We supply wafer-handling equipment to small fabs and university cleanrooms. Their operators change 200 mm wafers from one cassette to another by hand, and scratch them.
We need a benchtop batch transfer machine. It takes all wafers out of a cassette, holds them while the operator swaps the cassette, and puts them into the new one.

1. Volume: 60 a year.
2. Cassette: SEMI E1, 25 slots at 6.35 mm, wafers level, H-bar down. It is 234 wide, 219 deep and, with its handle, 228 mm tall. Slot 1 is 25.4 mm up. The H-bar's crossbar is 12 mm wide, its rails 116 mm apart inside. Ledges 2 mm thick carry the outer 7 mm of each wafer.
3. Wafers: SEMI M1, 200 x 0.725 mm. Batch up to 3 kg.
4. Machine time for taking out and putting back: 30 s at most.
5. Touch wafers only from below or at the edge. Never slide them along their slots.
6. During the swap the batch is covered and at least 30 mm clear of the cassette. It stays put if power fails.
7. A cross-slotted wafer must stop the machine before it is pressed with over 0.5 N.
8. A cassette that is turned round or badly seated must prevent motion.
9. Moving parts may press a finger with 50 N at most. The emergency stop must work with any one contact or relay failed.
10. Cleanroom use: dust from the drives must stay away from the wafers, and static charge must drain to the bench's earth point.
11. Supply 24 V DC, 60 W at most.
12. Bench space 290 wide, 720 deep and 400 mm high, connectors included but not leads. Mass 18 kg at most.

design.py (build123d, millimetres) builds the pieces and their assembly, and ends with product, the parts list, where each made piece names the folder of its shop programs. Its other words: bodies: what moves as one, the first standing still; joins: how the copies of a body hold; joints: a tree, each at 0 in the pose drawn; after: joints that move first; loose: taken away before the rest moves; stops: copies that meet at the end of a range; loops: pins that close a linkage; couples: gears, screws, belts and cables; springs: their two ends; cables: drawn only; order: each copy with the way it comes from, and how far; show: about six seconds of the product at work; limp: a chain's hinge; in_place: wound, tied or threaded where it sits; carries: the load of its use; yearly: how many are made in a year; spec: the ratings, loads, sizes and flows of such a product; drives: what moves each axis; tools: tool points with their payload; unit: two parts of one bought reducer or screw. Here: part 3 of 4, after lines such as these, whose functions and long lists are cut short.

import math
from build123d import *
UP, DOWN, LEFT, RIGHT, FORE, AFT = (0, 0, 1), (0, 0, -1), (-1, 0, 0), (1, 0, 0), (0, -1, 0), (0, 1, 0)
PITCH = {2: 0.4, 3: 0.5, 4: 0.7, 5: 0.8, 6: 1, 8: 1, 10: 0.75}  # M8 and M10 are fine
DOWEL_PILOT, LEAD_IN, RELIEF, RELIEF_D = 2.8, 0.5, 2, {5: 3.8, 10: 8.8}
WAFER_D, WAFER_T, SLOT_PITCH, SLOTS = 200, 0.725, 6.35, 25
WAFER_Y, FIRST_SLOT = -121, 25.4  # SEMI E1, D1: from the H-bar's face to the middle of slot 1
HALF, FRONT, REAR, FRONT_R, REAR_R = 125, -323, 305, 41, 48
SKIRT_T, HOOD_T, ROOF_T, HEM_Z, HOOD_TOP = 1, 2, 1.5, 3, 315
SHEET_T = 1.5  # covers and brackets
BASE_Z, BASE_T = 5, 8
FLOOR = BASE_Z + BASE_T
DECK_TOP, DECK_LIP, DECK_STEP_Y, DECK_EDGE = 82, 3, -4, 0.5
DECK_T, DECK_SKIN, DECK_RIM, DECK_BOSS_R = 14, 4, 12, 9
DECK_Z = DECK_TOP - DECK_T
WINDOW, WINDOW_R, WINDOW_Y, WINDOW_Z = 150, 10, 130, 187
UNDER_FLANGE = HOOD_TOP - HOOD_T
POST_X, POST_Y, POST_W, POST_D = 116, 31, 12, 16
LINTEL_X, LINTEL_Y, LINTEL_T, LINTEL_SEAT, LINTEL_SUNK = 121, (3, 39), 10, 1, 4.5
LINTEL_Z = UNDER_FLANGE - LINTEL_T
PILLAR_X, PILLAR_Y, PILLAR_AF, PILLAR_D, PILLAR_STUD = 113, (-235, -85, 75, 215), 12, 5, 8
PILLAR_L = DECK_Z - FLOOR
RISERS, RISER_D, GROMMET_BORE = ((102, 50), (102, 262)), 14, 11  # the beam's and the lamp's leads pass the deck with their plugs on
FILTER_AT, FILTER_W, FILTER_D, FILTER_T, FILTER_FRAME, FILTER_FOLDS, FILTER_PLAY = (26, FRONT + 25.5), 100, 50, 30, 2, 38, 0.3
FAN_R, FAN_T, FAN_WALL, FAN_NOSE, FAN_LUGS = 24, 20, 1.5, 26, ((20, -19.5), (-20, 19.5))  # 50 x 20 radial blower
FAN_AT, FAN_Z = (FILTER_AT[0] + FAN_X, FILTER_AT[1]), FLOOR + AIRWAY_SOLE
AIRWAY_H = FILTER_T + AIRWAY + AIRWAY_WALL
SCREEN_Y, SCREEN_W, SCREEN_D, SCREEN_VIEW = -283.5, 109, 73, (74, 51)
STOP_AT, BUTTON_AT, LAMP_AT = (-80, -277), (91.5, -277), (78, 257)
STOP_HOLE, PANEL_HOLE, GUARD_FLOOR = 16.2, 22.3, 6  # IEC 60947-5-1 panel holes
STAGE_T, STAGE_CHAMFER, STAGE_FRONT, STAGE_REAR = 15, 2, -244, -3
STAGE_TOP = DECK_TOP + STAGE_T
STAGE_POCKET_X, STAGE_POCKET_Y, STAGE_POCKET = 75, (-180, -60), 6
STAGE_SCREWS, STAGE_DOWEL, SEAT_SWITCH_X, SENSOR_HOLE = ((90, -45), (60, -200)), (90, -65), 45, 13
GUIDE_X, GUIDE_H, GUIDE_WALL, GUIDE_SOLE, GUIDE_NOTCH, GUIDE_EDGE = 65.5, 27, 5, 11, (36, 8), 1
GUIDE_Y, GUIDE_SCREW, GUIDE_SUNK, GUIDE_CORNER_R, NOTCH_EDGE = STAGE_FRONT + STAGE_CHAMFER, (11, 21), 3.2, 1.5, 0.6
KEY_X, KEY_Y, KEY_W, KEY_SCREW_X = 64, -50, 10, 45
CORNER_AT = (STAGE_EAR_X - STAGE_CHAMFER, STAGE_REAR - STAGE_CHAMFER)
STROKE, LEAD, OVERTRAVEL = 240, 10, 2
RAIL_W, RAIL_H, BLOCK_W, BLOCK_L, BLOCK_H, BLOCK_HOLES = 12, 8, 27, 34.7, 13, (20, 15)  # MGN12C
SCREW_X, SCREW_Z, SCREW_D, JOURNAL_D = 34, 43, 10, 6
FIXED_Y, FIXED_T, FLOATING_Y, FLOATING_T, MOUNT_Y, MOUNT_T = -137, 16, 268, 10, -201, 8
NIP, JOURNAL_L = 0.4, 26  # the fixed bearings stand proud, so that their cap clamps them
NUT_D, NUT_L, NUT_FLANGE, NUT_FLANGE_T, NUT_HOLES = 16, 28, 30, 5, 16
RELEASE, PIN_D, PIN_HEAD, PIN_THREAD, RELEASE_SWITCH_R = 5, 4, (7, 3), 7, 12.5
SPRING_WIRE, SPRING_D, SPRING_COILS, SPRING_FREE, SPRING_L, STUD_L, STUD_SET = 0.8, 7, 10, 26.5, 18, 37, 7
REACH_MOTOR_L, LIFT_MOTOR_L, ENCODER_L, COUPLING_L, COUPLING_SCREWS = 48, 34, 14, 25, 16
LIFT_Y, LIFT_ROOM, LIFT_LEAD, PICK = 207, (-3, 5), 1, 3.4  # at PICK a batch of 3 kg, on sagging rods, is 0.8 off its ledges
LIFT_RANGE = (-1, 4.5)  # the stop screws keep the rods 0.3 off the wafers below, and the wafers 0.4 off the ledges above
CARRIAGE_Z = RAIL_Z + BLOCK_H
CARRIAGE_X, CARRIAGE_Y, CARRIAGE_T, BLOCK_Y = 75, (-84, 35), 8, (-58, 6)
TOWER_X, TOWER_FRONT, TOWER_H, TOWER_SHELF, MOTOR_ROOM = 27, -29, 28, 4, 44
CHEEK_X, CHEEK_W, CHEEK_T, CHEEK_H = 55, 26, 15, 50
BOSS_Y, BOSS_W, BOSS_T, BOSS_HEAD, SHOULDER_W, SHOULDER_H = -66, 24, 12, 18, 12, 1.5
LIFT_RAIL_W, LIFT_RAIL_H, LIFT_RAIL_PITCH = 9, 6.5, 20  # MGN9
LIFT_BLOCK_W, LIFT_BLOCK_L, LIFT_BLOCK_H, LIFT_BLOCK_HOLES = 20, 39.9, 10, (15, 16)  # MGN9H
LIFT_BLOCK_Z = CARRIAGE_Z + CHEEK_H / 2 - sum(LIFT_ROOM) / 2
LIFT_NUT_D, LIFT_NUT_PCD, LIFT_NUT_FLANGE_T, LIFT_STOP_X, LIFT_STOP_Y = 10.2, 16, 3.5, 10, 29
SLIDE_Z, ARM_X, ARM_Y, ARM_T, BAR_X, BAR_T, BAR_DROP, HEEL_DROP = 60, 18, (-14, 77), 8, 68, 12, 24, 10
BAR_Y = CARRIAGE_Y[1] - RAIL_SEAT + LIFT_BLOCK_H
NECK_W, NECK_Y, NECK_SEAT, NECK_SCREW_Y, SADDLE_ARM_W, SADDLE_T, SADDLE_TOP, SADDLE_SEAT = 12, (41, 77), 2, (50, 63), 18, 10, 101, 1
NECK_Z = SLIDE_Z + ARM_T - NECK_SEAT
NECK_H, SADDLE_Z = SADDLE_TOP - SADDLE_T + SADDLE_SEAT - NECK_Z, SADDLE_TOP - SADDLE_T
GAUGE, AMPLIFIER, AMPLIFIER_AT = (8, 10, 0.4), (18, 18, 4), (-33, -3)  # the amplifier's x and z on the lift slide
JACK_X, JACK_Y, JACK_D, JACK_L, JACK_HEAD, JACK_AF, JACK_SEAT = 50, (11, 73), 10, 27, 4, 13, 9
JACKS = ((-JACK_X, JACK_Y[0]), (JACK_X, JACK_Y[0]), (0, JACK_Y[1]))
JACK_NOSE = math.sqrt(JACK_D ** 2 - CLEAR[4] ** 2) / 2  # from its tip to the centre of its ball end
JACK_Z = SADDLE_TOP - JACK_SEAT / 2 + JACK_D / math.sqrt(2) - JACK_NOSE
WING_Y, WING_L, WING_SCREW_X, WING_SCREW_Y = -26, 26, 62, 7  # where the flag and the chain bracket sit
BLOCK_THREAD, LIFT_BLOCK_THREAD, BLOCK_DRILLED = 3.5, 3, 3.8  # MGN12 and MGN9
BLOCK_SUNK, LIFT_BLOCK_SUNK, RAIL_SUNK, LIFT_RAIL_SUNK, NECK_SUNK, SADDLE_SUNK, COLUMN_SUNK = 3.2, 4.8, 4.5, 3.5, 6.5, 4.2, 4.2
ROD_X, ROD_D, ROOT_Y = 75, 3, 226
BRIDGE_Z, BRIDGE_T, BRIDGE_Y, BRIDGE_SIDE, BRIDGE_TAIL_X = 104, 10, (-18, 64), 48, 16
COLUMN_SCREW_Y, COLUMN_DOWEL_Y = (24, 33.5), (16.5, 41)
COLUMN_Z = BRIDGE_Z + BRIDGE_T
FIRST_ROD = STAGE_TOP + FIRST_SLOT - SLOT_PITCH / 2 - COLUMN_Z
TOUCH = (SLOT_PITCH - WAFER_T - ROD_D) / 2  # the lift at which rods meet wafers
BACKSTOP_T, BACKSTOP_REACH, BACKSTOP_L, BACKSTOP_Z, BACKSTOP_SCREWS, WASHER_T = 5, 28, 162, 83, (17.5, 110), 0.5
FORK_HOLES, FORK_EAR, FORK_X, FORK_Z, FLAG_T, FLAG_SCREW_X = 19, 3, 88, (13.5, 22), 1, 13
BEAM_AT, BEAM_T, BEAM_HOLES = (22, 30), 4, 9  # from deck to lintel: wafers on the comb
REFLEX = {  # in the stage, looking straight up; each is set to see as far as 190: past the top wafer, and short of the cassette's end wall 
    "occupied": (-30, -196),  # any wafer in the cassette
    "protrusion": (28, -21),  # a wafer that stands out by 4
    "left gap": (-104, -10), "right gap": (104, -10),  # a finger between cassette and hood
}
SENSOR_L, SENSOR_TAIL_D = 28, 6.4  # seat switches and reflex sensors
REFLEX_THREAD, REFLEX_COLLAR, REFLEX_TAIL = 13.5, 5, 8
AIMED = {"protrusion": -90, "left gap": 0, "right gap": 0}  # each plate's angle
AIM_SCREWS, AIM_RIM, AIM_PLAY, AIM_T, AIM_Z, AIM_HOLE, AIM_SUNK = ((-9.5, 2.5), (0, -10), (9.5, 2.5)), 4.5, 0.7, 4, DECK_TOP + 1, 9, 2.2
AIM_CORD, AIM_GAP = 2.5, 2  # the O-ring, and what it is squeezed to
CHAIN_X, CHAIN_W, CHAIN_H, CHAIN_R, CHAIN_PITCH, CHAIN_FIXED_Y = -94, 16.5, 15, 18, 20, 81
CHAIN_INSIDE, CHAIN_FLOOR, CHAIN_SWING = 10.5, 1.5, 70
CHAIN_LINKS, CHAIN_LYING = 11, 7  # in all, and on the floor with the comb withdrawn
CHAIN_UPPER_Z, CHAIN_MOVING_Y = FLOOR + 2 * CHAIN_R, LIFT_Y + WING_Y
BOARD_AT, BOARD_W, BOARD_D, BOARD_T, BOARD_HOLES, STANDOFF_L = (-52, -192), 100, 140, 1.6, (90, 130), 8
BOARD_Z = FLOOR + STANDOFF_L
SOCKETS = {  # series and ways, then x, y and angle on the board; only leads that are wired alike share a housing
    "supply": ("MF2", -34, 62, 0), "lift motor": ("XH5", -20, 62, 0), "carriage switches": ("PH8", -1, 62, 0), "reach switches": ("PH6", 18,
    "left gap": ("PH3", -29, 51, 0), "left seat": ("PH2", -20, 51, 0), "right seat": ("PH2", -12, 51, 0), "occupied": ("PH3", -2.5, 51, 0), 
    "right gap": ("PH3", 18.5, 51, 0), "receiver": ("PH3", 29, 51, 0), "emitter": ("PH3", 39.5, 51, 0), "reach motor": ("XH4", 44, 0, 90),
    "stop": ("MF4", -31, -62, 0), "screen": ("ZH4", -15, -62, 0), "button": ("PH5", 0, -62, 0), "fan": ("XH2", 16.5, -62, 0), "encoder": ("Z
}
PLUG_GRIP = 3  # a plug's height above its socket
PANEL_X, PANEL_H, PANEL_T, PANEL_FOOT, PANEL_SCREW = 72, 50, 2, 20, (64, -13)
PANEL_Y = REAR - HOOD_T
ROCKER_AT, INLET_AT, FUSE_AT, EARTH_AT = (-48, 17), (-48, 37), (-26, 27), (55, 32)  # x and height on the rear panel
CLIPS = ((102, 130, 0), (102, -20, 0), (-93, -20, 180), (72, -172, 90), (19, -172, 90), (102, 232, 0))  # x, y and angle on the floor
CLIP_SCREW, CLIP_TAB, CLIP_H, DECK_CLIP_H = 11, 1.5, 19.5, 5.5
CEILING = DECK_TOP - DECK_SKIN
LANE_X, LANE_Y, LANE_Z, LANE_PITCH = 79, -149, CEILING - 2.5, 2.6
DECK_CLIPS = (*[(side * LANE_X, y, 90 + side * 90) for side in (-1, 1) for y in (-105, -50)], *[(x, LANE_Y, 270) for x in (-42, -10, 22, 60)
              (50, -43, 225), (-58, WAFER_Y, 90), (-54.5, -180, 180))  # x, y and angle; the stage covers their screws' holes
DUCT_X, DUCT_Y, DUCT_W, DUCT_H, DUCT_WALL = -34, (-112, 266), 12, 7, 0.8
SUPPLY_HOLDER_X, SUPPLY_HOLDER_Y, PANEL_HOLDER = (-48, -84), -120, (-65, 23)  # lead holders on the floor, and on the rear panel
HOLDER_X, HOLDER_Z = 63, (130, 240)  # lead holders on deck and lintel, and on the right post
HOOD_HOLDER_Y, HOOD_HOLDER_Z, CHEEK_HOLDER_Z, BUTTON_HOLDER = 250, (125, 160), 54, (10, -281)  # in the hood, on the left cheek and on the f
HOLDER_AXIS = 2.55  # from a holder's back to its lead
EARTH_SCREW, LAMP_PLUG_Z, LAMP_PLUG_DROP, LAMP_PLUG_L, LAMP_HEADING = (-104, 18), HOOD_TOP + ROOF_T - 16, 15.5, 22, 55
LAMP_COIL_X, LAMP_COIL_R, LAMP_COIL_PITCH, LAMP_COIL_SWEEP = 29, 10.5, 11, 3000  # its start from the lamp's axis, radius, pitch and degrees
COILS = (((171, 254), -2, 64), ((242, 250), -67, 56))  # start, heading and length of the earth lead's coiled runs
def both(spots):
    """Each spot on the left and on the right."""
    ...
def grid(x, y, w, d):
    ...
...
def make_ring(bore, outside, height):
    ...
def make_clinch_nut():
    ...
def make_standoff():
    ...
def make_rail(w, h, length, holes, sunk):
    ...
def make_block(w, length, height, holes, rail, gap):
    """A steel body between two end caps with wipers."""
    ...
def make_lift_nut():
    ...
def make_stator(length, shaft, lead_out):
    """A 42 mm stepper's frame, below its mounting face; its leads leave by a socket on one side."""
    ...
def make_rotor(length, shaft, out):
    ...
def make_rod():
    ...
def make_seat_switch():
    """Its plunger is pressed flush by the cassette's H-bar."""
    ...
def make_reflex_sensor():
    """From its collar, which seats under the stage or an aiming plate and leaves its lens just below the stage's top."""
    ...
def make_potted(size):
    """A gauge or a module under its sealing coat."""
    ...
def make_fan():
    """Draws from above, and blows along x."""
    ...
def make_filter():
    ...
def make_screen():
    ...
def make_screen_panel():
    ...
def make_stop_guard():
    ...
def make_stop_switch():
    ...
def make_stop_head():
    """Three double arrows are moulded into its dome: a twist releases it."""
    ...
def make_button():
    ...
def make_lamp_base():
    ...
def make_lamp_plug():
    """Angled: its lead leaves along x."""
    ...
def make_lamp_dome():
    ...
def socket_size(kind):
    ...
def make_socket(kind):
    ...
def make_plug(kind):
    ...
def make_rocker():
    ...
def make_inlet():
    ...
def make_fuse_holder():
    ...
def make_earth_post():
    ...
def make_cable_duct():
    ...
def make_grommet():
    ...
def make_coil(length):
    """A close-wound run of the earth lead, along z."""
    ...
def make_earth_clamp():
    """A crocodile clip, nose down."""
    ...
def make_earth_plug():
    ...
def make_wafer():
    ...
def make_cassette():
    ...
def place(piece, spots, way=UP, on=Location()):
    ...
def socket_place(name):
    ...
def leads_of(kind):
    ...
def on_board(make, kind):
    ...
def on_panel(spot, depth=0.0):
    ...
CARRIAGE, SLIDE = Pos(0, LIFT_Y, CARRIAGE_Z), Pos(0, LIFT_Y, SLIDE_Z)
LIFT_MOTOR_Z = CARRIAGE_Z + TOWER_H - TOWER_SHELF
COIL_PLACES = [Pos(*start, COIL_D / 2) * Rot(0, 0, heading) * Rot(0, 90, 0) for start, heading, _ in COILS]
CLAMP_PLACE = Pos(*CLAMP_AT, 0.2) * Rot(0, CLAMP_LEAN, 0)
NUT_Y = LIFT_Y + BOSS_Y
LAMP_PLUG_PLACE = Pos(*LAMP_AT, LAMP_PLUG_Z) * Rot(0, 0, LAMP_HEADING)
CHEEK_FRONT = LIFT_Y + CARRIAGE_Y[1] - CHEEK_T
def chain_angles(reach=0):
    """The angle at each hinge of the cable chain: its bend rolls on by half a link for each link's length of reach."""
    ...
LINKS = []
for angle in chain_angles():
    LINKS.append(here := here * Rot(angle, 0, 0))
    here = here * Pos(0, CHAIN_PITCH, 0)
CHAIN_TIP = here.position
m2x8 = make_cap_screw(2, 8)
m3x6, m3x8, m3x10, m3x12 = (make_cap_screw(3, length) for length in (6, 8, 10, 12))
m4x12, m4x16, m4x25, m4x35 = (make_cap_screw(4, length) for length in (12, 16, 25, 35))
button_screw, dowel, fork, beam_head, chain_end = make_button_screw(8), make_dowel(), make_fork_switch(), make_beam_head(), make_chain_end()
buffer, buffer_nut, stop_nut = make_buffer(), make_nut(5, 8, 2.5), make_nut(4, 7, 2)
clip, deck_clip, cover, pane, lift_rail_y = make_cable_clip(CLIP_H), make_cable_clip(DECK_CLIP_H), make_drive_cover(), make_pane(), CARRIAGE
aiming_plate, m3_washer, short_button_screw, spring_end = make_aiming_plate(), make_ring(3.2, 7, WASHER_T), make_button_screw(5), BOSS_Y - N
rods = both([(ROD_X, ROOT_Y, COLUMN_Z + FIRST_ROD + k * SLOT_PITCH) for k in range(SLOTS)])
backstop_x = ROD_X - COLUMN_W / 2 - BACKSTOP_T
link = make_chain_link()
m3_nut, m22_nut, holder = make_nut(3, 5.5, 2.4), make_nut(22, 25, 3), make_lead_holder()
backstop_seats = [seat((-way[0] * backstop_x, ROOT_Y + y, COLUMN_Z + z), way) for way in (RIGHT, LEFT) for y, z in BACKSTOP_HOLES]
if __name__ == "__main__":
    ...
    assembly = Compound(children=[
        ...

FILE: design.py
        *place(m3x8, level(WING_SCREWS, CARRIAGE_T + FLAG_T), on=CARRIAGE),  # Reach flag screw
        CARRIAGE * Pos(0, WING_Y, CARRIAGE_T) * make_chain_bracket(),  # Chain bracket-1
        *place(m3x8, level(both(WING_SCREWS)[::2], CARRIAGE_T + SHEET_T), on=CARRIAGE),  # Bracket screw
        *place(make_rail(LIFT_RAIL_W, LIFT_RAIL_H, CHEEK_H, (-LIFT_RAIL_PITCH, 0, LIFT_RAIL_PITCH), LIFT_RAIL_SUNK), both([(CHEEK_X, lift_rail_y, CHEEK_H / 2)]), AFT, CARRIAGE),  # Lift rail
        *place(m3x10, upright(LIFT_RAIL_SCREWS, lift_rail_y + LIFT_RAIL_H - LIFT_RAIL_SUNK), AFT, CARRIAGE),  # Lift rail screw
        Pos(0, LIFT_Y, LIFT_MOTOR_Z) * make_stator(LIFT_MOTOR_L, 8, -90),  # Lift stator-1
        Pos(0, LIFT_Y, LIFT_MOTOR_Z) * make_rotor(LIFT_MOTOR_L, 8, 27),  # Lift rotor-1
        *place(m3x8, level(MOTOR_SCREWS, TOWER_H), on=CARRIAGE),  # Lift motor screw
        *place(fork, [(-TOWER_X, LIFT_FORK_Y, z) for z in FORK_Z], LEFT, CARRIAGE),  # Lift switch
        *place(m3x8, [(x - FORK_EAR, y, z) for x, y, z in LIFT_FORK_SCREWS], LEFT, CARRIAGE),  # Lift switch screw
        SLIDE * Pos(LIFT_STOP_X, LIFT_STOP_Y, ARM_T + LIFT_RANGE[1]) * make_cap_screw(4, 30),  # Upper stop-1
        CARRIAGE * Pos(LIFT_STOP_X, LIFT_STOP_Y, TOWER_H) * stop_nut,  # Stop nut-1

        *place(make_block(LIFT_BLOCK_W, LIFT_BLOCK_L, LIFT_BLOCK_H, LIFT_BLOCK_HOLES, (LIFT_RAIL_W, LIFT_RAIL_H), 2), both([(CHEEK_X, LIFT_Y + lift_rail_y, LIFT_BLOCK_Z)]), AFT),  # Lift block
        SLIDE * make_lift_slide(),  # Lift slide-1
        *place(m3x10, upright(LIFT_BLOCK_SCREWS, BAR_Y + BAR_T - LIFT_BLOCK_SUNK), AFT, SLIDE),  # Lift block screw
        SLIDE * make_lift_nut(),  # Lift nut-1
        *place(m3x12, level(LIFT_NUT_SCREWS, ARM_T), on=SLIDE),  # Lift nut screw
        CARRIAGE * Pos(-LIFT_STOP_X, LIFT_STOP_Y, TOWER_H - LIFT_RANGE[0] + 16) * make_set_screw(4, 16),  # Lower stop-1
        SLIDE * Pos(-LIFT_STOP_X, LIFT_STOP_Y, ARM_T) * stop_nut,  # Stop nut-2
        SLIDE * seat((0, ARM_Y[0], 0), FORE) * make_lift_flag(),  # Lift flag-1
        *place(m3x6, both([(FLAG_SCREW_X, ARM_Y[0] - FLAG_T, ARM_T / 2)]), FORE, SLIDE),  # Lift flag screw
        Pos(0, LIFT_Y, NECK_Z) * make_neck(),  # Neck-1
        *place(m4x16, [(0, y, NECK_SUNK - HEEL_DROP) for y in NECK_SCREW_Y], DOWN, SLIDE),  # Neck screw
        seat((0, LIFT_Y + NECK_Y[0], NECK_Z + NECK_H / 2), FORE) * make_potted(GAUGE),  # Strain gauge-1
        SLIDE * seat((AMPLIFIER_AT[0], BAR_Y, AMPLIFIER_AT[1]), FORE) * make_potted(AMPLIFIER),  # Gauge amplifier-1
        Pos(0, LIFT_Y, SADDLE_Z) * make_saddle(),  # Saddle-1
        *place(m4x12, [(0, LIFT_Y + y, SADDLE_TOP - SADDLE_SUNK) for y in NECK_SCREW_Y]),  # Saddle screw
        *place(make_levelling_screw(), level(JACKS, JACK_Z, LIFT_Y)),  # Levelling screw
        *place(make_nut(JACK_D, 16, 5), level(JACKS, COLUMN_Z, LIFT_Y)),  # Levelling nut
        *place(m4x35, level(JACKS, JACK_Z + JACK_L, LIFT_Y)),  # Locking screw
        Pos(0, ROOT_Y, BRIDGE_Z) * make_bridge(),  # Bridge-1
        *place(make_column(), both([(ROD_X, ROOT_Y, COLUMN_Z)])),  # Column
        *place(dowel, both([(ROD_X, ROOT_Y + y, COLUMN_Z - 5) for y in COLUMN_DOWEL_Y])),  # Column dowel
        *place(m4x12, both([(ROD_X, ROOT_Y + y, BRIDGE_Z + COLUMN_SUNK) for y in COLUMN_SCREW_Y]), DOWN),  # Column screw
        *place(make_rod(), rods, FORE),  # Rod
        *place(make_backstop(), both([(backstop_x + BACKSTOP_T / 2, ROOT_Y, COLUMN_Z + BACKSTOP_Z)]), RIGHT),  # Backstop
        *[at * m3_washer for at in backstop_seats],  # Backstop washer
        *[at * Pos(0, 0, WASHER_T) * m3x12 for at in backstop_seats],  # Backstop screw

        Pos(*CHAIN_SCREW, FLOOR + CHAIN_H / 2) * chain_end,  # Chain end-1
        Pos(CHAIN_TIP) * Rot(0, 0, 180) * chain_end,  # Chain end-2
        *place(button_screw, [(*CHAIN_SCREW, FLOOR + CHAIN_FLOOR), (CHAIN_X, CHAIN_MOVING_Y, CHAIN_UPPER_Z + CHAIN_FLOOR)]),  # Chain screw
        seat((CHAIN_X, CHAIN_MOVING_Y, CHAIN_UPPER_Z - SHEET_T), DOWN) * m3_nut,  # Chain nut-1
        *[at * link for at in LINKS],  # Cable chain
        *[Pos(x, y, FLOOR) * Rot(0, 0, angle) * clip for x, y, angle in CLIPS],  # Cable clip
        *place(button_screw, level(CLIP_SCREWS, FLOOR + CLIP_TAB)),  # Clip screw
        Pos(DUCT_X, DUCT_Y[0], FLOOR) * make_cable_duct(),  # Cable duct-1
        Pos(*EARTH_SCREW, FLOOR) * m3x6,  # Earth screw-1

        *place(make_standoff(), level(STANDOFFS, FLOOR)),  # Standoff
        Pos(*BOARD_AT, BOARD_Z) * make_controller_board(),  # Controller board-1
        *place(m3_nut, level(STANDOFFS, BOARD_Z + BOARD_T)),  # Board nut
        *place(make_countersunk_screw(3, 12), level(STANDOFFS, BASE_Z), DOWN),  # Board screw
        *on_board(make_socket, "MF2"),  # MF2 socket
        *on_board(make_plug, "MF2"),  # MF2 plug
        *on_board(make_socket, "MF4"),  # MF4 socket
        *on_board(make_plug, "MF4"),  # MF4 plug
        *on_board(make_socket, "XH2"),  # XH2 socket
        *on_board(make_plug, "XH2"),  # XH2 plug
        *on_board(make_socket, "XH4"),  # XH4 socket
        *on_board(make_plug, "XH4"),  # XH4 plug
        *on_board(make_socket, "XH5"),  # XH5 socket
        *on_board(make_plug, "XH5"),  # XH5 plug
        *on_board(make_socket, "ZH4"),  # ZH4 socket
        *on_board(make_plug, "ZH4"),  # ZH4 plug
        *on_board(make_socket, "ZH5"),  # ZH5 socket
        *on_board(make_plug, "ZH5"),  # ZH5 plug
        *on_board(make_socket, "ZH6"),  # ZH6 socket
        *on_board(make_plug, "ZH6"),  # ZH6 plug
        *on_board(make_socket, "PH2"),  # PH2 socket
        *on_board(make_plug, "PH2"),  # PH2 plug
        *on_board(make_socket, "PH3"),  # PH3 socket
        *on_board(make_plug, "PH3"),  # PH3 plug
        *on_board(make_socket, "PH4"),  # PH4 socket
        *on_board(make_plug, "PH4"),  # PH4 plug
        *on_board(make_socket, "PH5"),  # PH5 socket
        *on_board(make_plug, "PH5"),  # PH5 plug
        *on_board(make_socket, "PH6"),  # PH6 socket
        *on_board(make_plug, "PH6"),  # PH6 plug
        *on_board(make_socket, "PH8"),  # PH8 socket
        *on_board(make_plug, "PH8"),  # PH8 plug
        Pos(*FILTER_AT, FLOOR) * make_filter_housing(),  # Filter housing-1
        *place(button_screw, level(FILTER_SCREWS, FAN_Z)),  # Filter housing screw
        Pos(*FILTER_AT, FLOOR) * make_filter(),  # Exhaust filter-1
        Pos(*FAN_AT, FAN_Z) * make_fan(),  # Exhaust fan-1
        *place(make_cap_screw(3, 30), level(FAN_SCREWS, FAN_Z + FAN_T)),  # Fan screw
        Pos(0, PANEL_Y, FLOOR) * make_rear_panel(),  # Rear panel-1
        *place(button_screw, level(PANEL_SCREWS, FLOOR + PANEL_T)),  # Panel screw
        seat(on_panel(ROCKER_AT), AFT) * make_rocker(),  # Power switch-1
        seat(on_panel(INLET_AT), AFT) * make_inlet(),  # Power inlet-1
        seat(on_panel(INLET_AT, PANEL_T), FORE) * make_nut(8, 13, 4),  # Inlet nut-1
        seat(on_panel(FUSE_AT), AFT) * make_fuse_holder(),  # Fuse holder-1
        seat(on_panel(FUSE_AT, PANEL_T), FORE) * make_nut(12, 14, 3),  # Fuse nut-1
        seat(on_panel(EARTH_AT), AFT) * make_earth_post(),  # Earth post-1
        seat(on_panel(EARTH_AT, PANEL_T), FORE) * make_nut(4, 7, 3.2),  # Earth nut-1

        Pos(0, 0, DECK_Z) * make_deck(),  # Deck-1
        *place(make_grommet(), level(RISERS, DECK_TOP)),  # Grommet
        *[Pos(x, y, CEILING) * Rot(0, 0, angle) * Rot(180, 0, 0) * deck_clip for x, y, angle in DECK_CLIPS],  # Deck clip
        *place(short_button_screw, level(DECK_CLIP_SCREWS, CEILING - CLIP_TAB), DOWN),  # Deck clip screw
        Pos(0, SCREEN_Y, DECK_TOP) * make_screen(),  # Touchscreen-1
        Pos(0, SCREEN_Y, DECK_TOP) * make_screen_panel(),  # Screen panel-1
        Pos(*STOP_AT, DECK_TOP) * make_stop_guard(),  # Stop guard-1
        Pos(*STOP_AT, DECK_TOP + GUARD_FLOOR) * make_stop_switch(),  # Emergency stop-1
        Pos(*STOP_AT, DECK_TOP + GUARD_FLOOR) * make_stop_head(),  # Stop head-1
        seat((*STOP_AT, DECK_TOP - DECK_SKIN), DOWN) * make_nut(16, 19, 4),  # Stop ring-1
        Pos(*BUTTON_AT, DECK_TOP) * make_button(),  # Start button-1
        Pos(*BUTTON_AT, DECK_TOP) * make_ring(15, 18, 2.4),  # Button lens-1
        seat((*BUTTON_AT, DECK_TOP - DECK_SKIN), DOWN) * m22_nut,  # Panel nut-1
        Pos(0, 0, DECK_TOP) * make_stage(),  # Stage-1
        *place(dowel, level(both([STAGE_DOWEL]), DECK_TOP - DECK_SKIN)),  # Stage dowel
        *place(m4x12, level(both(STAGE_SCREWS), DECK_TOP - DECK_SKIN), DOWN),  # Stage screw
        *place(make_seat_switch(), level(SEAT_SWITCHES, STAGE_TOP)),  # Seat switch
        *place(make_nut(8, 13, 4), level(SEAT_SWITCHES, DECK_TOP + STAGE_POCKET), DOWN),  # Seat switch nut
        *place(make_reflex_sensor(), [(*spot, AIM_Z if name in AIMED else DECK_TOP) for name, spot in REFLEX.items()]),  # Reflex sensor
        *[at * Pos(0, 0, AIM_Z) * aiming_plate for at in AIM_PLACES],  # Aiming plate
        *place(make_o_ring(8, AIM_CORD), level([REFLEX[name] for name in AIMED], AIM_Z + AIM_T + AIM_GAP / 2)),  # Aiming ring
        *place(make_cap_screw(2, 12), level(AIM_HOLES, STAGE_TOP - AIM_SUNK)),  # Aiming screw
        Pos(0, KEY_Y, STAGE_TOP) * make_key_bar(),  # Key bar-1
        Pos(0, GUIDE_Y, STAGE_TOP) * make_front_guide(),  # Front guide-1
        *place(make_centring_guide(), level(CENTRINGS, STAGE_TOP)),  # Centring guide
        *place(dowel, level(GUIDE_DOWELS, STAGE_TOP - 5)),  # Guide dowel
        Pos(-CORNER_AT[0], CORNER_AT[1], STAGE_TOP) * make_left_guide(),  # Left guide-1
        Pos(*CORNER_AT, STAGE_TOP) * make_right_guide(),  # Right guide-1
        *place(m3x12, level(GUIDE_SCREWS, STAGE_TOP + GUIDE_SOLE - GUIDE_SUNK)),  # Guide screw
        Pos(0, 0, DECK_TOP + SHEET_T) * Rot(0, 180, 0) * cover,  # Drive cover-1
        Pos(0, 0, DECK_TOP) * cover,  # Drive cover-2
        *place(short_button_screw, level(both(COVER_SCREWS), DECK_TOP + SHEET_T)),  # Cover screw

        *place(make_mouth_post(), both([(POST_X, POST_Y, DECK_TOP)])),  # Mouth post
        *place(dowel, level(POST_DOWELS, DECK_TOP - 4)),  # Post dowel
        *place(make_rear_post(), level(REAR_POSTS, DECK_TOP)),  # Rear post
        *place(m4x25, level(POST_SCREWS + REAR_POSTS, DECK_Z), DOWN),  # Post screw
        Pos(0, 0, LINTEL_Z) * make_lintel(),  # Lintel-1
        *place(m4x12, level(POST_SCREWS, UNDER_FLANGE - LINTEL_SUNK)),  # Lintel screw
        seat((*BEAM_AT, DECK_TOP)) * beam_head,  # Beam head-1
        seat((*BEAM_AT, LINTEL_Z), DOWN) * beam_head,  # Beam head-2
        *place(m2x8, level(BEAM_SCREWS, DECK_TOP + BEAM_T)),  # Beam screw
        *place(m2x8, level(BEAM_SCREWS, LINTEL_Z - BEAM_T), DOWN),  # Beam screw
        *[seat((HOLDER_X, BEAM_AT[1], z), way) * Rot(0, 0, 90) * holder for z, way in ((DECK_TOP, UP), (LINTEL_Z, DOWN))],  # Lead holder
        *place(holder, [(POST_X, POST_Y + POST_D / 2, z) for z in HOLDER_Z], AFT),  # Lead holder
        *[Pos(x, SUPPLY_HOLDER_Y, FLOOR) * Rot(0, 0, 90) * holder for x in SUPPLY_HOLDER_X],  # Lead holder
        seat(on_panel(PANEL_HOLDER, PANEL_T), FORE) * holder,  # Lead holder-7
        seat((-CHEEK_X, CHEEK_FRONT, CHEEK_HOLDER_Z), FORE) * Rot(0, 0, 90) * holder,  # Lead holder-8
        Pos(*BUTTON_HOLDER, FLOOR + AIRWAY_H) * Rot(0, 0, 90) * holder,  # Lead holder-9
        *place(holder, [(HALF - HOOD_T, HOOD_HOLDER_Y, z) for z in HOOD_HOLDER_Z], LEFT),  # Lead holder
        Pos(0, 0, HEM_Z) * make_hood(),  # Hood-1
        *[seat((-way[0] * (HALF - HOOD_T), WINDOW_Y, WINDOW_Z), way) * pane for way in (RIGHT, LEFT)],  # Window
        *place(make_clinch_nut(), level(ROOF_SCREWS[2:4], UNDER_FLANGE), DOWN),  # Clinch nut
        *[seat(*where) * Pos(0, 0, HOOD_T) * button_screw for where in HOOD_SCREWS],  # Hood screw
        Pos(0, 0, HEM_Z) * make_skirt(),  # Skirt-1
        *[seat(*where) * Pos(0, 0, SKIRT_T) * button_screw for where in SKIRT_SCREWS],  # Skirt screw
        Pos(0, 0, HOOD_TOP) * make_roof(),  # Roof-1
        *place(button_screw, level(ROOF_SCREWS, HOOD_TOP + ROOF_T)),  # Roof screw
        Pos(*LAMP_AT, HOOD_TOP + ROOF_T) * make_lamp_base(),  # Signal lamp-1
        Pos(*LAMP_AT, HOOD_TOP + ROOF_T) * make_lamp_dome(),  # Lamp dome-1
        seat((*LAMP_AT, HOOD_TOP), DOWN) * m22_nut,  # Panel nut-2
        LAMP_PLUG_PLACE * make_lamp_plug(),  # Lamp plug-1
        COIL_PLACES[0] * make_coil(COILS[0][2]),  # Long earth coil-1
        COIL_PLACES[1] * make_coil(COILS[1][2]),  # Short earth coil-1
        CLAMP_PLACE * make_earth_clamp(),  # Earth clip-1
        CLAMP_PLACE * make_earth_plug(),  # Earth plug-1

        Pos(0, WAFER_Y, STAGE_TOP) * make_cassette(),  # Cassette-1
        *place(make_wafer(), [(0, WAFER_Y, STAGE_TOP + FIRST_SLOT + k * SLOT_PITCH) for k in range(SLOTS)]),  # Wafer
    ])


def made(name, material, finish, **more):
    return {name: {"folder": name.lower().replace(" ", "_"), "material": material, "finish": finish, **more}}


def bought(what, *names, **more):
    finish = {"finish": "stainless steel"} if what.startswith("ISO") else {}
    return {name: {"bought": what, **finish, **more} for name in names}


def thread(male, d, pitch, start, end, spots=((0, 0),)):
    """Threads along a piece's z."""
    return [{"male": male, "d": d, "pitch": pitch, "from": [x, y, start], "to": [x, y, end]} for x, y in spots]


def copies(name, last, first=1):
    return [f"{name}-{k}" for k in range(first, last + 1)]


def put(names, way=UP, travel=40):
    return {"put": [names] if isinstance(names, str) else names, "from": way, "travel": travel}


def lead(d, *route, finish="black plastic"):
    """A cable through corners, each rounded to over three diameters. A body's name holds for the corners after it."""
    corners, body = [], "frame"
    for item in route:
        if isinstance(item, str):
            body = item
        else:
            corners.append((body, Vector(item)))
    ways = [(b - a).normalized() for (_, a), (_, b) in zip(corners, corners[1:])]
    through = [(*corners[0], ways[0])]
    for (body, corner), before, after in zip(corners[1:], ways, ways[1:]):
        back = 3.4 * d * math.tan(math.radians(before.get_angle(after)) / 2)
        through += [(body, corner - before * back, before), (body, corner + after * back, after)] if back > 0.05 else [(body, corner, after)]
    through.append((*corners[-1], ways[-1]))
    return {"d": d, "finish": finish, "through": [[body, [round(v, 2) for v in spot], [round(v, 3) for v in way]] for body, spot, way in through]}


def loose_lead(d, *spots):
    """A cable that lies in a free curve through its points."""
    ways = [(Vector(spots[min(k + 1, len(spots) - 1)]) - Vector(spots[max(k - 1, 0)])).normalized() for k in range(len(spots))]
    return {"d": d, "finish": "black plastic", "through": [["frame", [round(v, 2) for v in spot], [round(v, 3) for v in way]] for spot, way in zip(spots, ways)]}


def from_board(name, height, along=0.0):
    """A lead's first two corners: its plug, and straight above it."""
    x, y, z = (socket_place(name) * Pos(along, 0, socket_size(SOCKETS[name][0])[2] + PLUG_GRIP)).position
    return (x, y, z), (x, y, height)


def across(name, height, along, dy, z, lane):
    """Corners from a plug, down to the floor, through the clips on either side of the coupling, to a lane by the right wall."""
    x, y = z - 15, CLIPS[3][1] + dy
    return (*from_board(name, height, along), (x - 4.5, y, height), (x + 3.5, y, z), (lane, y, z))


def chain_lead(d, dx, dz, before, after, **more):
    """A cable to the chain's fixed end, through each link, and on along the carriage."""
    x, low, high = CHAIN_X + dx, FLOOR + CHAIN_H / 2 + dz, CHAIN_UPPER_Z + CHAIN_H / 2 - dz
    cable = lead(d, *before, (x, CHAIN_FIXED_Y - 30, low), (x, CHAIN_FIXED_Y + CHAIN_PITCH / 2, low), **more)
    for k, at in enumerate(LINKS):
        start, middle = ((at * Pos(dx, y, dz)).position for y in (0, CHAIN_PITCH / 2))
        cable["through"].append([f"link {k + 1}", [round(v, 2) for v in middle], [round(v, 3) for v in (middle - start).normalized()]])
    cable["through"] += lead(d, "carriage", (x, CHAIN_MOVING_Y + CHAIN_PITCH / 2, high), *after)["through"]
    return cable


def beam_lead(k):
    """To the emitter on the deck, or to the receiver under the lintel: along the right wall and up the riser."""
    (x, y), (rx, ry), lane, on_post = BEAM_AT, RISERS[0], CLIPS[0][0] + 2, POST_Y + POST_D / 2 + 2
    rx, z, low = rx + 2.3 * k + 1, 24 + 2.2 * k, 15.3 + 2.2 * k
    start = (*across(("emitter", "receiver")[k], 38.5 + 2.3 * k, 0, -2.6, low, lane), (lane, -120, low), (lane, -90, z), (lane, 0, z), (rx, 25, z), (rx, ry, z))
    up = (((rx, ry, DECK_TOP + 11), (88, y + 4, DECK_TOP + 2), (75, y, DECK_TOP + 2), (x + 5, y, DECK_TOP + 2)),
          ((rx, ry, DECK_TOP + 10), (POST_X, on_post, HOLDER_Z[0] - 15), (POST_X, on_post, LINTEL_Z - 2), (100, on_post, LINTEL_Z - 2), (85, y, LINTEL_Z - 2), (x + 5, y, LINTEL_Z - 2)))[k]
    return lead(2, *start, *up)


def stage_lead(name, spot, height, *corners):
    """From its plug up to the deck, through the clips there, and into the side of a sensor's tail."""
    end = Vector(*spot, LANE_Z) + (Vector(*corners[-1]) - Vector(*spot)).normalized() * SENSOR_TAIL_D / 2
    return lead(2.4, *from_board(name, height), *level(corners, LANE_Z), tuple(end), finish="grey plastic")


def supply_lead(side, *rear, **more):
    """From the board's plug round its corner, through two holders and the duct, to the rear panel."""
    x, y, z, turn, high = DUCT_X + 1.2 * side, SUPPLY_HOLDER_Y - 1.2 * side, FLOOR + 2, -107 - 1.2 * side, 45 + 1.2 * side
    return lead(2, *from_board("supply", high, 1.5 * side), (turn, y, high), (turn, y, z), (x, y, z), (x, DUCT_Y[1] + 13 + 2 * side, z), *rear, **more)


def lamp_lead():
    """From the angled plug down its coil, through two holders on the hood, the riser and the clips, to the board."""
    start, r, wall = LAMP_PLUG_PLACE * Pos(0, 0, -LAMP_PLUG_DROP), LAMP_COIL_R, (HALF - HOOD_T - HOLDER_AXIS, HOOD_HOLDER_Y)
    coil = [start * Pos(LAMP_COIL_X, -r) * Rot(0, 0, -a) * Pos(0, r, -LAMP_COIL_PITCH * a / 360) for a in range(0, LAMP_COIL_SWEEP + 1, 60)]
    floor = (*across("lamp", 55, 0, 2, 21, 100), (100, -120, 21), (100, -90, 27), (100, 240, 27), (*RISERS[1], 27))
    cable = lead(3.5, coil[-1].position, (*wall, HOOD_HOLDER_Z[1] + 28), (*wall, HOOD_HOLDER_Z[0] - 11), (*RISERS[1], DECK_TOP + 10), *reversed(floor))
    cable["through"][:1] = [["frame", [round(v, 2) for v in at.position], [round(v, 3) for v in ((at * Pos(2 * math.pi * r, 0, -fall)).position - at.position).normalized()]]
                            for at, fall in [(start * Pos(LAMP_PLUG_L, 0), 0), *[(at, LAMP_COIL_PITCH) for at in coil]]]
    return cable


def gauge_lead():
    """Through the chain, and by a holder on the left cheek to the amplifier; its last bend takes up the lift."""
    x, y, z, over = AMPLIFIER_AT[0] - 1.5, CHEEK_FRONT - HOLDER_AXIS, CHEEK_HOLDER_Z, CHAIN_UPPER_Z + CHAIN_H / 2 - 2.5
    return chain_lead(2.2, 3, 2.5, (*from_board("gauge", 56), (-91, -150, 56), (-91, -105, 56), (-91, -60, 28.3), (-91, 0, 28.3)),
                      ((CHAIN_X + 3, 160, over), (-73, 160, z), (-73, y, z), (x, y, z), "comb", (x, LIFT_Y + BAR_Y - AMPLIFIER[2], z + 2)), finish="grey plastic")


def lift_switch_lead(k):
    dx, z, x = 3.4 - 2.6 * k, CARRIAGE_Z + FORK_Z[k], -TOWER_X - 2
    start, over = from_board("carriage switches", 47 + 2.6 * k, 5 * k - 5), CHAIN_UPPER_Z + CHAIN_H / 2 + 1.5
    return chain_lead(2.2, dx, -1.5, (*start, (-91, -105, 47 + 2.6 * k), (-91, -60, 23.5 + 2.3 * k), (-91, 0, 23.5 + 2.3 * k)),
                      ((CHAIN_X + dx, 155 - 3 * k, over), (-60, 155 - 3 * k, z), (x, 155 - 3 * k, z), (x, LIFT_Y + LIFT_FORK_Y - 13, z)))


def stroke(start, end, loaded=False):
    """The comb's way from one reach to another, link by link of the cable chain, with or without the wafers."""
    step, moves = int(math.copysign(CHAIN_PITCH, end - start)), []
    for reach in range(start + step, end + step, step):
        bent = [k for k, pair in enumerate(zip(chain_angles(reach), chain_angles(reach - step))) if any(pair)]
        move = {"reach": reach, **{f"chain {k + 1}": round(a - home, 2) for k, (a, home) in enumerate(zip(chain_angles(reach), chain_angles())) if k not in (bent[1], bent[-1])}}
        if not loaded:
            move.update(batch=reach, lift=round(TOUCH * reach / STROKE, 3))
        moves.append({"move": move, "seconds": 0.08, "steady": True})
    return moves


def connector(name, part):
    """The copy of a lead's "socket" or "plug"."""
    kind = SOCKETS[name][0]
    return f"{kind} {part}-{leads_of(kind).index(name) + 1}"


ALUMINIUM, SHEET_ALUMINIUM, STAINLESS, ACETAL = "aluminium 6061-T6", "aluminium 5052-H32", "stainless steel 304", "acetal (POM)"
BLACK, MIRROR = "#17191d anodised", "#4b4f56 chrome"  # seats and threads are masked before anodising and painting, so that charge drains through them
REACH_MOTOR = "NEMA 17 stepper motor 42 x 48, 0.4 N m, 1.5 A, with 1000-line encoder"
REACH_SET = "lead screw 10 x 10, stainless, ends machined, with anti-backlash nut"
LIFT_MOTOR = "NEMA 17 stepper motor 42 x 34, 0.25 N m, 1 A, with integral lead screw Tr8 x 1 and nut"
SCREEN = "touchscreen module 3.5 inch, 5 V 1.5 W, serial, with adhesive cover glass"
STOP = "emergency stop switch 16 mm, 2 NC, 24 V 3 A, twist release"
BUTTON = "push button switch 22 mm, stainless, 1 NO, with 24 V ring light"
LAMP = "signal lamp 30 mm, LED green, amber and red, 24 V 1 W, with M8 connector"
EARTH_LEAD = "coiled ESD earth lead, 1 Mohm, with crocodile clip"
SERIES_NAMES = {"ZH": "JST ZH, 1 A", "PH": "JST PH, 2 A", "XH": "JST XH, 3 A", "MF": "Molex Micro-Fit 3.0, 5 A"}
DECK_LEADS = ["left gap", "left seat", "right seat", "occupied", "protrusion", "right gap", "receiver", "emitter", "lamp", "stop", "screen", "button"]
BUTTON_LEAD_Z = FLOOR + AIRWAY_H + HOLDER_AXIS
PLASTIC = {"material": "plastic", "finish": "black plastic"}
STEEL = {"material": "stainless steel", "finish": "stainless steel"}

product = {
    "name": "Benchtop batch wafer transfer machine, 200 mm",
    "yearly": 60,
    "pieces": {
        **made("Bottom plate", ALUMINIUM, BLACK), **made("Stage", ALUMINIUM, "nickel", threads=thread(False, 8, 1, STAGE_POCKET, STAGE_T, SEAT_SWITCHES) + thread(False, 8, 1, 0, STAGE_T, [REFLEX["occupied"]])),
        **made("Pillar", ALUMINIUM, "aluminium", threads=thread(True, PILLAR_D, 0.8, PILLAR_L + RELIEF, PILLAR_L + PILLAR_STUD)),
        **made("Deck", ALUMINIUM, BLACK, threads=thread(False, PILLAR_D, 0.8, 0, PILLAR_STUD, PILLARS)),
        **made("Skirt", STAINLESS, MIRROR), **made("Hood", SHEET_ALUMINIUM, "#0b62ee paint"), **made("Roof", STAINLESS, "#7c8791 chrome"), **made("Window", "PC", "#77706a clear"),  # dipped in an antistatic coat of 1000 Mohm at most
        **made("Mouth post", ALUMINIUM, BLACK), **made("Rear post", ALUMINIUM, BLACK), **made("Lintel", ALUMINIUM, BLACK),
        **made("Drive cover", SHEET_ALUMINIUM, BLACK), **made("Rear panel", STAINLESS, "stainless steel"),
        **made("Front guide", ACETAL, "black plastic"), **made("Left guide", ACETAL, "black plastic"), **made("Right guide", ACETAL, "black plastic"),  # antistatic grade
        **made("Centring guide", ACETAL, "black plastic"), **made("Key bar", ACETAL, "black plastic"),  # antistatic grade
        **made("Fixed housing", ALUMINIUM, "aluminium"), **made("Floating housing", ALUMINIUM, "aluminium"), **made("Motor mount", ALUMINIUM, "aluminium"),
        **made("Bearing cap", ALUMINIUM, "aluminium"), **made("Bearing spacer", "stainless steel 303", "stainless steel"),
        **made("Carriage", ALUMINIUM, "aluminium"), **made("Lift slide", ALUMINIUM, "aluminium"), **made("Saddle", ALUMINIUM, BLACK),
        **made("Levelling screw", "stainless steel 303", "stainless steel", threads=thread(True, JACK_D, PITCH[JACK_D], JACK_NOSE, JACK_L - JACK_HEAD - RELIEF)),
        **made("Bridge", ALUMINIUM, BLACK, threads=thread(False, JACK_D, PITCH[JACK_D], 0, BRIDGE_T, [(x, y + LIFT_Y - ROOT_Y) for x, y in JACKS])), **made("Column", ALUMINIUM, BLACK),
        **made("Backstop", ACETAL, "black plastic"),
        **made("Reach flag", STAINLESS, "stainless steel"), **made("Lift flag", STAINLESS, "stainless steel"), **made("Chain bracket", STAINLESS, "stainless steel"),
        **made("Controller board", "FR4", "green"), **made("Release spring", "spring steel", "steel"),
        **made("Neck", "aluminium 7075-T6", "aluminium"), **made("Aiming plate", ALUMINIUM, BLACK, threads=thread(False, 8, 1, 0, AIM_T)), **made("Filter housing", "PA12", "white plastic"),

        # Sensors with a collar, the springs' studs, the aiming screws, and screws in the coupling, the carriage and the comb, go in with thread-locker, unless a nut locks them.
        **bought("ISO4762 M2x8", "Beam screw"), **bought("ISO4762 M2x12", "Aiming screw"), **bought("ORING 8x2.5", "Aiming ring"),
        **bought("ISO4762 M3x6", "Lift flag screw", "Earth screw"),
        **bought("ISO4762 M3x8", "Reach switch screw", "Block screw", "Reach flag screw", "Bracket screw", "Lift motor screw", "Lift switch screw"),
        **bought("ISO4762 M3x10", "Rail screw", "Lift rail screw", "Lift block screw"),
        **bought("ISO4762 M3x12", "Reach motor screw", "Lift nut screw", "Backstop screw", "Guide screw"), **bought("ISO4762 M3x30", "Fan screw"),
        **bought("shoulder screw 4 x 10, M3, to ISO 7379", "Reach nut screw", **STEEL, grams=2, threads=thread(True, 3, 0.5, 0, -PIN_THREAD)),
        **bought(f"ROD M3x{STUD_L}", "Spring screw", finish="stainless steel"), **bought("ISO10511 M3", "Spring nut"),
        **bought("ISO4762 M4x12", "Column screw", "Stage screw", "Lintel screw", "Saddle screw"), **bought("ISO4762 M4x16", "Neck screw"),
        **bought("ISO4762 M4x25", "Post screw"), **bought("ISO4762 M4x30", "Upper stop"), **bought("ISO4762 M4x35", "Locking screw"),
        **bought("ISO7380 M3x5", "Cover screw", "Deck clip screw"),
        **bought("ISO7380 M3x8", "Chain screw", "Clip screw", "Panel screw", "Hood screw", "Skirt screw", "Roof screw", "Filter housing screw"),
        **bought("ISO10642 M3x10", "Cap screw"), **bought("ISO10642 M3x12", "Board screw"), **bought("ISO10642 M4x16", "Housing screw"), **bought("ISO10642 M5x16", "Pillar screw"),
        **bought("ISO4026 M3x6", "Coupling screw"), **bought("ISO4026 M4x16", "Lower stop"),
        **bought("ISO4032 M3", "Chain nut", "Board nut"), **bought("ISO4032 M4", "Earth nut"), **bought("ISO4035 M4", "Stop nut"), **bought("ISO4035 M5", "Buffer nut"),
        **bought("ISO7040 M6", "Bearing nut"), **bought("ISO4035 M8x1", "Inlet nut", "Seat switch nut"), **bought("ISO4035 M10x0.75", "Levelling nut"), **bought("ISO7089 M3", "Backstop washer", "Spring washer"),
        **bought("ISO2338 3x10", "Housing dowel", "Column dowel", "Stage dowel", "Guide dowel", "Post dowel"),
        **bought("CLINCH M3", "Clinch nut"), **bought("DIN6799 5", "E-clip"), **bought("BEARING 626", "Bearing outer ring", "Bearing inner ring"),
        **bought("panel nut M22 x 1.5", "Panel nut", **STEEL, threads=thread(False, 22, 1.5, 0, 3)),
        **bought("panel nut M16 x 1", "Stop ring", **PLASTIC, threads=thread(False, 16, 1, 0, 4)),
        **bought("panel nut M12 x 1", "Fuse nut", **PLASTIC, threads=thread(False, 12, 1, 0, 3)),
        **bought("hexagon spacer M3 x 8, male-female", "Standoff", material="brass", finish="nickel", threads=thread(True, 3, 0.5, STANDOFF_L, STANDOFF_L + 6) + thread(False, 3, 0.5, 0, 6)),
        **bought("machine foot 20 x 5, rubber-faced, M6 stud", "Foot", material="stainless steel", finish="black rubber", grams=5, threads=thread(True, 6, 1, 0, BASE_T)),
        **bought("stop screw M5 x 25 with urethane head and hexagon socket", "Buffer", **STEEL, grams=6, threads=thread(True, 5, 0.8, 0, -25)),

        **bought("linear guide MGN12, stainless, rail 345", "Reach rail", **STEEL, grams=224),
        **bought("linear guide block MGN12C, stainless, with wipers", "Reach block", **STEEL, grams=34, threads=thread(False, 3, 0.5, BLOCK_H, BLOCK_H - BLOCK_THREAD, grid(0, 0, *BLOCK_HOLES))),
        **bought("linear guide MGN9, stainless, rail 50", "Lift rail", **STEEL, grams=19),
        **bought("linear guide block MGN9H, stainless, preloaded", "Lift block", **STEEL, grams=26, threads=thread(False, 3, 0.5, LIFT_BLOCK_H, LIFT_BLOCK_H - LIFT_BLOCK_THREAD, grid(0, 0, *LIFT_BLOCK_HOLES))),
        **bought(REACH_SET, "Reach screw", **STEEL, grams=215, threads=thread(True, JOURNAL_D, 1, -JOURNAL_L, -15)),
        **bought(REACH_SET, "Reach nut", material="acetal", finish="#d8d2b8 plastic", grams=10),
        **bought("flexible shaft coupling 19 x 25, bores 5 and 5", "Coupling", material="aluminium", finish="aluminium", grams=15,
                 threads=[{"male": False, "d": 3, "pitch": 0.5, "from": [0, -9.5, z], "to": [0, -2.5, z]} for z in (-COUPLING_SCREWS / 2, COUPLING_SCREWS / 2)]),
        **bought(REACH_MOTOR, "Reach stator", material="steel", finish="dark grey paint", grams=285, threads=thread(False, 3, 0.5, 0, -5, MOTOR_SCREWS)),
        **bought(REACH_MOTOR, "Reach rotor", material="steel", finish="steel", grams=85), **bought(REACH_MOTOR, "Reach encoder", **PLASTIC, grams=18),
        **bought(LIFT_MOTOR, "Lift stator", material="steel", finish="dark grey paint", grams=180, threads=thread(False, 3, 0.5, 0, -5, MOTOR_SCREWS)),
        **bought(LIFT_MOTOR, "Lift rotor", material="steel", finish="steel", grams=60),
        **bought(LIFT_MOTOR, "Lift nut", material="bronze", finish="brass", grams=11, threads=thread(False, 3, 0.5, 0, -LIFT_NUT_FLANGE_T, LIFT_NUT_SCREWS)),
        **bought("pultruded antistatic carbon fibre rod 3 x 167, h8, resin-sealed, one end rounded", "Rod", material="carbon fibre", finish="dark grey plastic", grams=1.8),

        **bought("slotted photo sensor, 5 to 24 V, NPN", "Reach switch", "Lift switch", **PLASTIC, grams=3),
        **bought("flat through-beam photo sensor head, 24 V, NPN", "Beam head", **PLASTIC, grams=2),

        **bought("plunger switch M8 x 1, 1 NO, 24 V 20 mA", "Seat switch", **STEEL, grams=9, threads=thread(True, 8, 1, -0.8, -20)),
        **bought("plunger switch M5 with collar, 1 NO, 24 V 20 mA, 0.5 travel", "Release switch", **STEEL, grams=3, threads=thread(True, 5, 0.8, -0.8, -BOSS_T)),
        **bought("laser reflex photo sensor M8 x 1 with collar, class 1, visible spot of 1.5, squint under 2 degrees, background suppression set from 20 to 220 mm, 24 V, NPN, on when clear", "Reflex sensor",
                 **STEEL, grams=8, threads=thread(True, 8, 1, 0, REFLEX_THREAD)),
        **bought("full-bridge foil strain gauge for a double-bending beam, 1000 ohm, with sealing coat", "Strain gauge", material="plastic", finish="#c98a2b plastic", grams=0.1),
        **bought("potted bridge amplifier module, 24 bit, 320 readings a second, 5 V 10 mA, clock and data", "Gauge amplifier", **PLASTIC, grams=2),
        **bought("radial blower fan 50 x 20, 24 V 2.5 W, 240 Pa shut, 10 m3/h free", "Exhaust fan", **PLASTIC, grams=35),  # foam tape seals its nozzle
        **bought("HEPA H13 minipleat filter cell 100 x 50 x 30, 0.094 m2, with foam gaskets", "Exhaust filter", material="plastic", finish="white plastic", grams=35),
        **bought(SCREEN, "Touchscreen", material="glass", finish="#22262b plastic", grams=60), **bought(SCREEN, "Screen panel", material="glass", finish="#4f7fa3 plastic", grams=25),
        **bought("guard collar for 16 mm emergency stop", "Stop guard", material="plastic", finish="#f5c400 plastic", grams=7),
        **bought(STOP, "Emergency stop", **PLASTIC, grams=16, threads=thread(True, 16, 1, 0, -20)), **bought(STOP, "Stop head", material="plastic", finish="#e01b24 plastic", grams=6),
        **bought(BUTTON, "Start button", **STEEL, grams=32, threads=thread(True, 22, 1.5, 0, -22)), **bought(BUTTON, "Button lens", material="plastic", finish="#9cc4ff plastic", grams=1),
        **bought(LAMP, "Signal lamp", **PLASTIC, grams=18, threads=thread(True, 22, 1.5, 0, -14) + thread(True, 8, 1, -14, -22)), **bought(LAMP, "Lamp dome", material="plastic", finish="#d9ffe0 plastic", grams=6),
        **bought("M8 4-pin keyed angled cable plug, on a retractile lead", "Lamp plug", **PLASTIC, grams=6, threads=thread(False, 8, 1, 0, -6.5)),
        **{f"{kind} {part}": {"bought": f"{kind[2:]}-way keyed {part}, {SERIES_NAMES[kind[:2]]}", "material": "plastic", "finish": "white plastic", "grams": 0.5}
           for kind, *_ in SOCKETS.values() for part in ("socket", "plug")},
        **bought("SWITCH rocker", "Power switch"), **bought("JACK 5.5x2.1", "Power inlet"),
        **bought("panel fuse holder 5 x 20 with T2.5 A fuse", "Fuse holder", **PLASTIC, grams=7, threads=thread(True, 12, 1, 0, -10)),
        **bought("earth post with 4 mm socket, M4", "Earth post", material="brass", finish="nickel", grams=7, threads=thread(True, 4, 0.7, 0, -10)),
        **bought("cable grommet sleeve 14 x 11 x 6", "Grommet", material="rubber", finish="black rubber", grams=0.4),
        **bought("screw-down snap-in cable clip", "Cable clip", material="PA6", finish="white plastic", grams=1), **bought("self-adhesive cable holder 10 x 8", "Lead holder", **PLASTIC, grams=0.3),
        **bought("flat screw-down snap-in cable clip", "Deck clip", material="PA6", finish="white plastic", grams=0.5),
        **bought("self-adhesive cable duct 12 x 7 with snap-on lid, cut to 378", "Cable duct", material="PVC", finish="white plastic", grams=14),
        **bought("cleanroom cable chain 10 x 10, R18, 11 links with end brackets", "Cable chain", "Chain end", **PLASTIC, grams=2.6),
        **bought(EARTH_LEAD, "Long earth coil", "Short earth coil", "Earth plug", **PLASTIC, grams=5), **bought(EARTH_LEAD, "Earth clip", material="steel", finish="nickel", grams=5),
        **bought("SEMI E1 wafer cassette, 200 mm, 25 slots", "Cassette", material="carbon-filled PP", finish="#25282c plastic", grams=480, prop=True),
        **bought("silicon wafer 200 mm", "Wafer", material="silicon", finish="#3a3f4a chrome", grams=53, prop=True),
    },
    "bodies": {
        "frame": ["Bottom plate-1"],
        "reach screw": ["Reach screw-1", "Reach rotor-1", "Coupling-1", *copies("Coupling screw", 2), *copies("Bearing inner ring", 3), "Bearing spacer-1", "Bearing nut-1", "E-clip-1"],
        "carriage": ["Carriage-1", *copies("Reach block", 4), *copies("Block screw", 16), *copies("Reach nut screw", 2), *copies("Spring screw", 2), *copies("Release spring", 2), "Release switch-1",
                     *copies("Spring washer", 2), *copies("Spring nut", 2), "Reach flag-1", *copies("Reach flag screw", 2), "Lead holder-8",
                     "Chain bracket-1", *copies("Bracket screw", 2), "Chain end-2", "Chain screw-2", "Chain nut-1", *copies("Lift rail", 2), *copies("Lift rail screw", 6),
                     "Lift stator-1", *copies("Lift motor screw", 4), *copies("Lift switch", 2), *copies("Lift switch screw", 4), "Upper stop-1", "Stop nut-1"],
        "reach nut": ["Reach nut-1"], "lift screw": ["Lift rotor-1"],
        **{f"link {k + 1}": [f"Cable chain-{k + 1}"] for k in range(CHAIN_LINKS)},
        "cassette": ["Cassette-1"], "batch": copies("Wafer", SLOTS),
        "comb": ["Lift slide-1", *copies("Lift block", 2), *copies("Lift block screw", 8), "Lift nut-1", *copies("Lift nut screw", 4), "Lower stop-1", "Stop nut-2", "Lift flag-1",
                 *copies("Lift flag screw", 2), "Neck-1", *copies("Neck screw", 2), "Strain gauge-1", "Gauge amplifier-1", "Saddle-1", *copies("Saddle screw", 2),
                 *copies("Levelling screw", 3), *copies("Levelling nut", 3), *copies("Locking screw", 3), "Bridge-1", *copies("Column", 2),
                 *copies("Column dowel", 4), *copies("Column screw", 4), *copies("Rod", 2 * SLOTS), *copies("Backstop", 2), *copies("Backstop washer", 4), *copies("Backstop screw", 4)],
    },
    "joins": [
        *[[f"Rod-{k + 1}", f"Column-{k % 2 + 1}", "glue"] for k in range(2 * SLOTS)],  # conductive epoxy, cured with the tips in a slotted fixture
        *[[pin, "Bottom plate-1", "press"] for pin in copies("Housing dowel", 4)], *[[pin, "Bridge-1", "press"] for pin in copies("Column dowel", 4)],
        *[[pin, "Stage-1", "press"] for pin in copies("Stage dowel", 2) + copies("Guide dowel", len(GUIDE_DOWELS))], *[[pin, "Deck-1", "press"] for pin in copies("Post dowel", 2)],
        *[[nut, "Hood-1", "press"] for nut in copies("Clinch nut", 2)], *[[pane, "Hood-1", "glue"] for pane in copies("Window", 2)],  # elastic glue, as the panes grow with warmth; conductive, and on bare metal, to earth their coat
        ["Skirt-1", "Hood-1", "glue"],  # only a pad of peelable tape under each tongue's tip; the skirt comes off for service
        *[[f"Lead holder-{k + 1}", on, "glue"] for k, on in enumerate(["Deck-1", "Lintel-1", *["Mouth post-2"] * 2, *["Bottom plate-1"] * 2, "Rear panel-1", "Carriage-1", "Filter housing-1", *["Hood-1"] * 2])],
        ["Cable duct-1", "Bottom plate-1", "glue"], ["Strain gauge-1", "Neck-1", "glue"], ["Gauge amplifier-1", "Lift slide-1", "glue"],
        *[[grommet, "Deck-1", "press"] for grommet in copies("Grommet", len(RISERS))],
        ["Touchscreen-1", "Deck-1", "glue"], ["Power switch-1", "Rear panel-1", "snap"],
        ["Bearing outer ring-3", "Floating housing-1", "rests"],  # it slides in its bore as the screw warms
        *[[connector(name, "socket"), "Controller board-1", "solder"] for name in SOCKETS],
        *[[connector(name, "plug"), connector(name, "socket"), "press"] for name in SOCKETS],  # held by their contacts and a friction lock
    ],
    "joints": [
        {"name": "reach", "type": "slide", "on": "frame", "moves": "carriage", "at": [0, LIFT_Y, CARRIAGE_Z], "axis": FORE, "range": [-OVERTRAVEL, STROKE + OVERTRAVEL]},
        {"name": "reach screw", "type": "hinge", "on": "frame", "moves": "reach screw", "at": [SCREW_X, FIXED_Y, SCREW_Z], "axis": AFT},
        {"name": "release", "type": "slide", "on": "carriage", "moves": "reach nut", "at": [SCREW_X, NUT_Y, SCREW_Z], "axis": FORE, "range": [0, RELEASE]},
        {"name": "lift", "type": "slide", "on": "carriage", "moves": "comb", "at": [0, LIFT_Y + BAR_Y, LIFT_BLOCK_Z], "axis": UP, "range": LIFT_RANGE},
        {"name": "lift screw", "type": "hinge", "on": "carriage", "moves": "lift screw", "at": [0, LIFT_Y, LIFT_MOTOR_Z], "axis": UP},
        # The wafers ride on the rods, and the operator swaps the cassette while they do. They only lie there: "batch" is their way from the cassette's ledges onto the rods.
        {"name": "batch", "type": "slide", "on": "comb", "moves": "batch", "at": [0, WAFER_Y, STAGE_TOP + FIRST_SLOT], "axis": [0, STROKE, -TOUCH], "range": [0, STROKE], "after": {"lift": TOUCH}, "loose": True},
        {"name": "cassette", "type": "slide", "on": "frame", "moves": "cassette", "at": [0, WAFER_Y, STAGE_TOP], "axis": UP, "range": [0, 260], "after": {"batch": STROKE}, "loose": True},
        *[{"name": f"chain {k + 1}", "type": "hinge", "on": f"link {k}" if k else "frame", "moves": f"link {k + 1}", "at": list(at.position), "axis": RIGHT, "range": [-a, CHAIN_SWING - a], "limp": True}
          for k, (at, a) in enumerate(zip(LINKS, chain_angles()))],
    ],
    "couples": [
        {"follows": "reach screw", "drive": "reach", "ratio": 360 / LEAD, "between": ["Reach screw-1", "Reach nut-1"], "unit": True},
        {"follows": "lift screw", "drive": "lift", "ratio": -360 / LIFT_LEAD, "between": ["Lift rotor-1", "Lift nut-1"], "unit": True},
    ],
    "stops": [
        {"joint": "reach", "at": -OVERTRAVEL, "between": ["Carriage-1", "Buffer-2"]}, {"joint": "reach", "at": STROKE + OVERTRAVEL, "between": ["Carriage-1", "Buffer-1"]},
        {"joint": "release", "at": 0, "between": ["Reach nut-1", "Carriage-1"]}, {"joint": "release", "at": RELEASE, "between": ["Reach nut-1", "Reach nut screw-1"]},
        # The lift's stop screws are set and locked once, on the bench, with feeler gauges from the home switch. The comb is trimmed to a cassette above them, by its levelling screws.
        {"joint": "lift", "at": LIFT_RANGE[0], "between": ["Lower stop-1", "Carriage-1"]}, {"joint": "lift", "at": LIFT_RANGE[1], "between": ["Lift slide-1", "Upper stop-1"]},
    ],
    "springs": [{"copy": f"Release spring-{k + 1}", "from": ["reach nut", [x, NUT_Y - NUT_FLANGE_T, CARRIAGE_Z + z]], "to": ["carriage", [x, NUT_Y - NUT_FLANGE_T - SPRING_L, CARRIAGE_Z + z]]}
                for k, (x, z) in enumerate(SPRING_PINS)],
    # Reach: 0.25 N m running and 0.4 at most, at 60% on a 10 lead. Lift: 0.12 N m running and 0.25 at most, at 20% on a 1 lead, which locks itself.
    "drives": [
        {"joint": "reach", "by": ["Reach stator-1", "Reach rotor-1"], "rated": 90, "peak": 150, "speed": 80, "brake": False},
        {"joint": "lift", "by": ["Lift stator-1", "Lift rotor-1"], "rated": 150, "peak": 300, "speed": 3, "brake": False},
    ],
    "tools": [{"on": "Rod-25", "at": [0, WAFER_Y + STROKE, COLUMN_Z + FIRST_ROD + 12 * SLOT_PITCH], "payload_kg": 3}],
    "carries": [{"on": copies("Rod", 2 * SLOTS), "newtons": 30}],
    "loops": [{"between": [f"link {CHAIN_LINKS}", "carriage"], "at": list(CHAIN_TIP), "axis": RIGHT}],
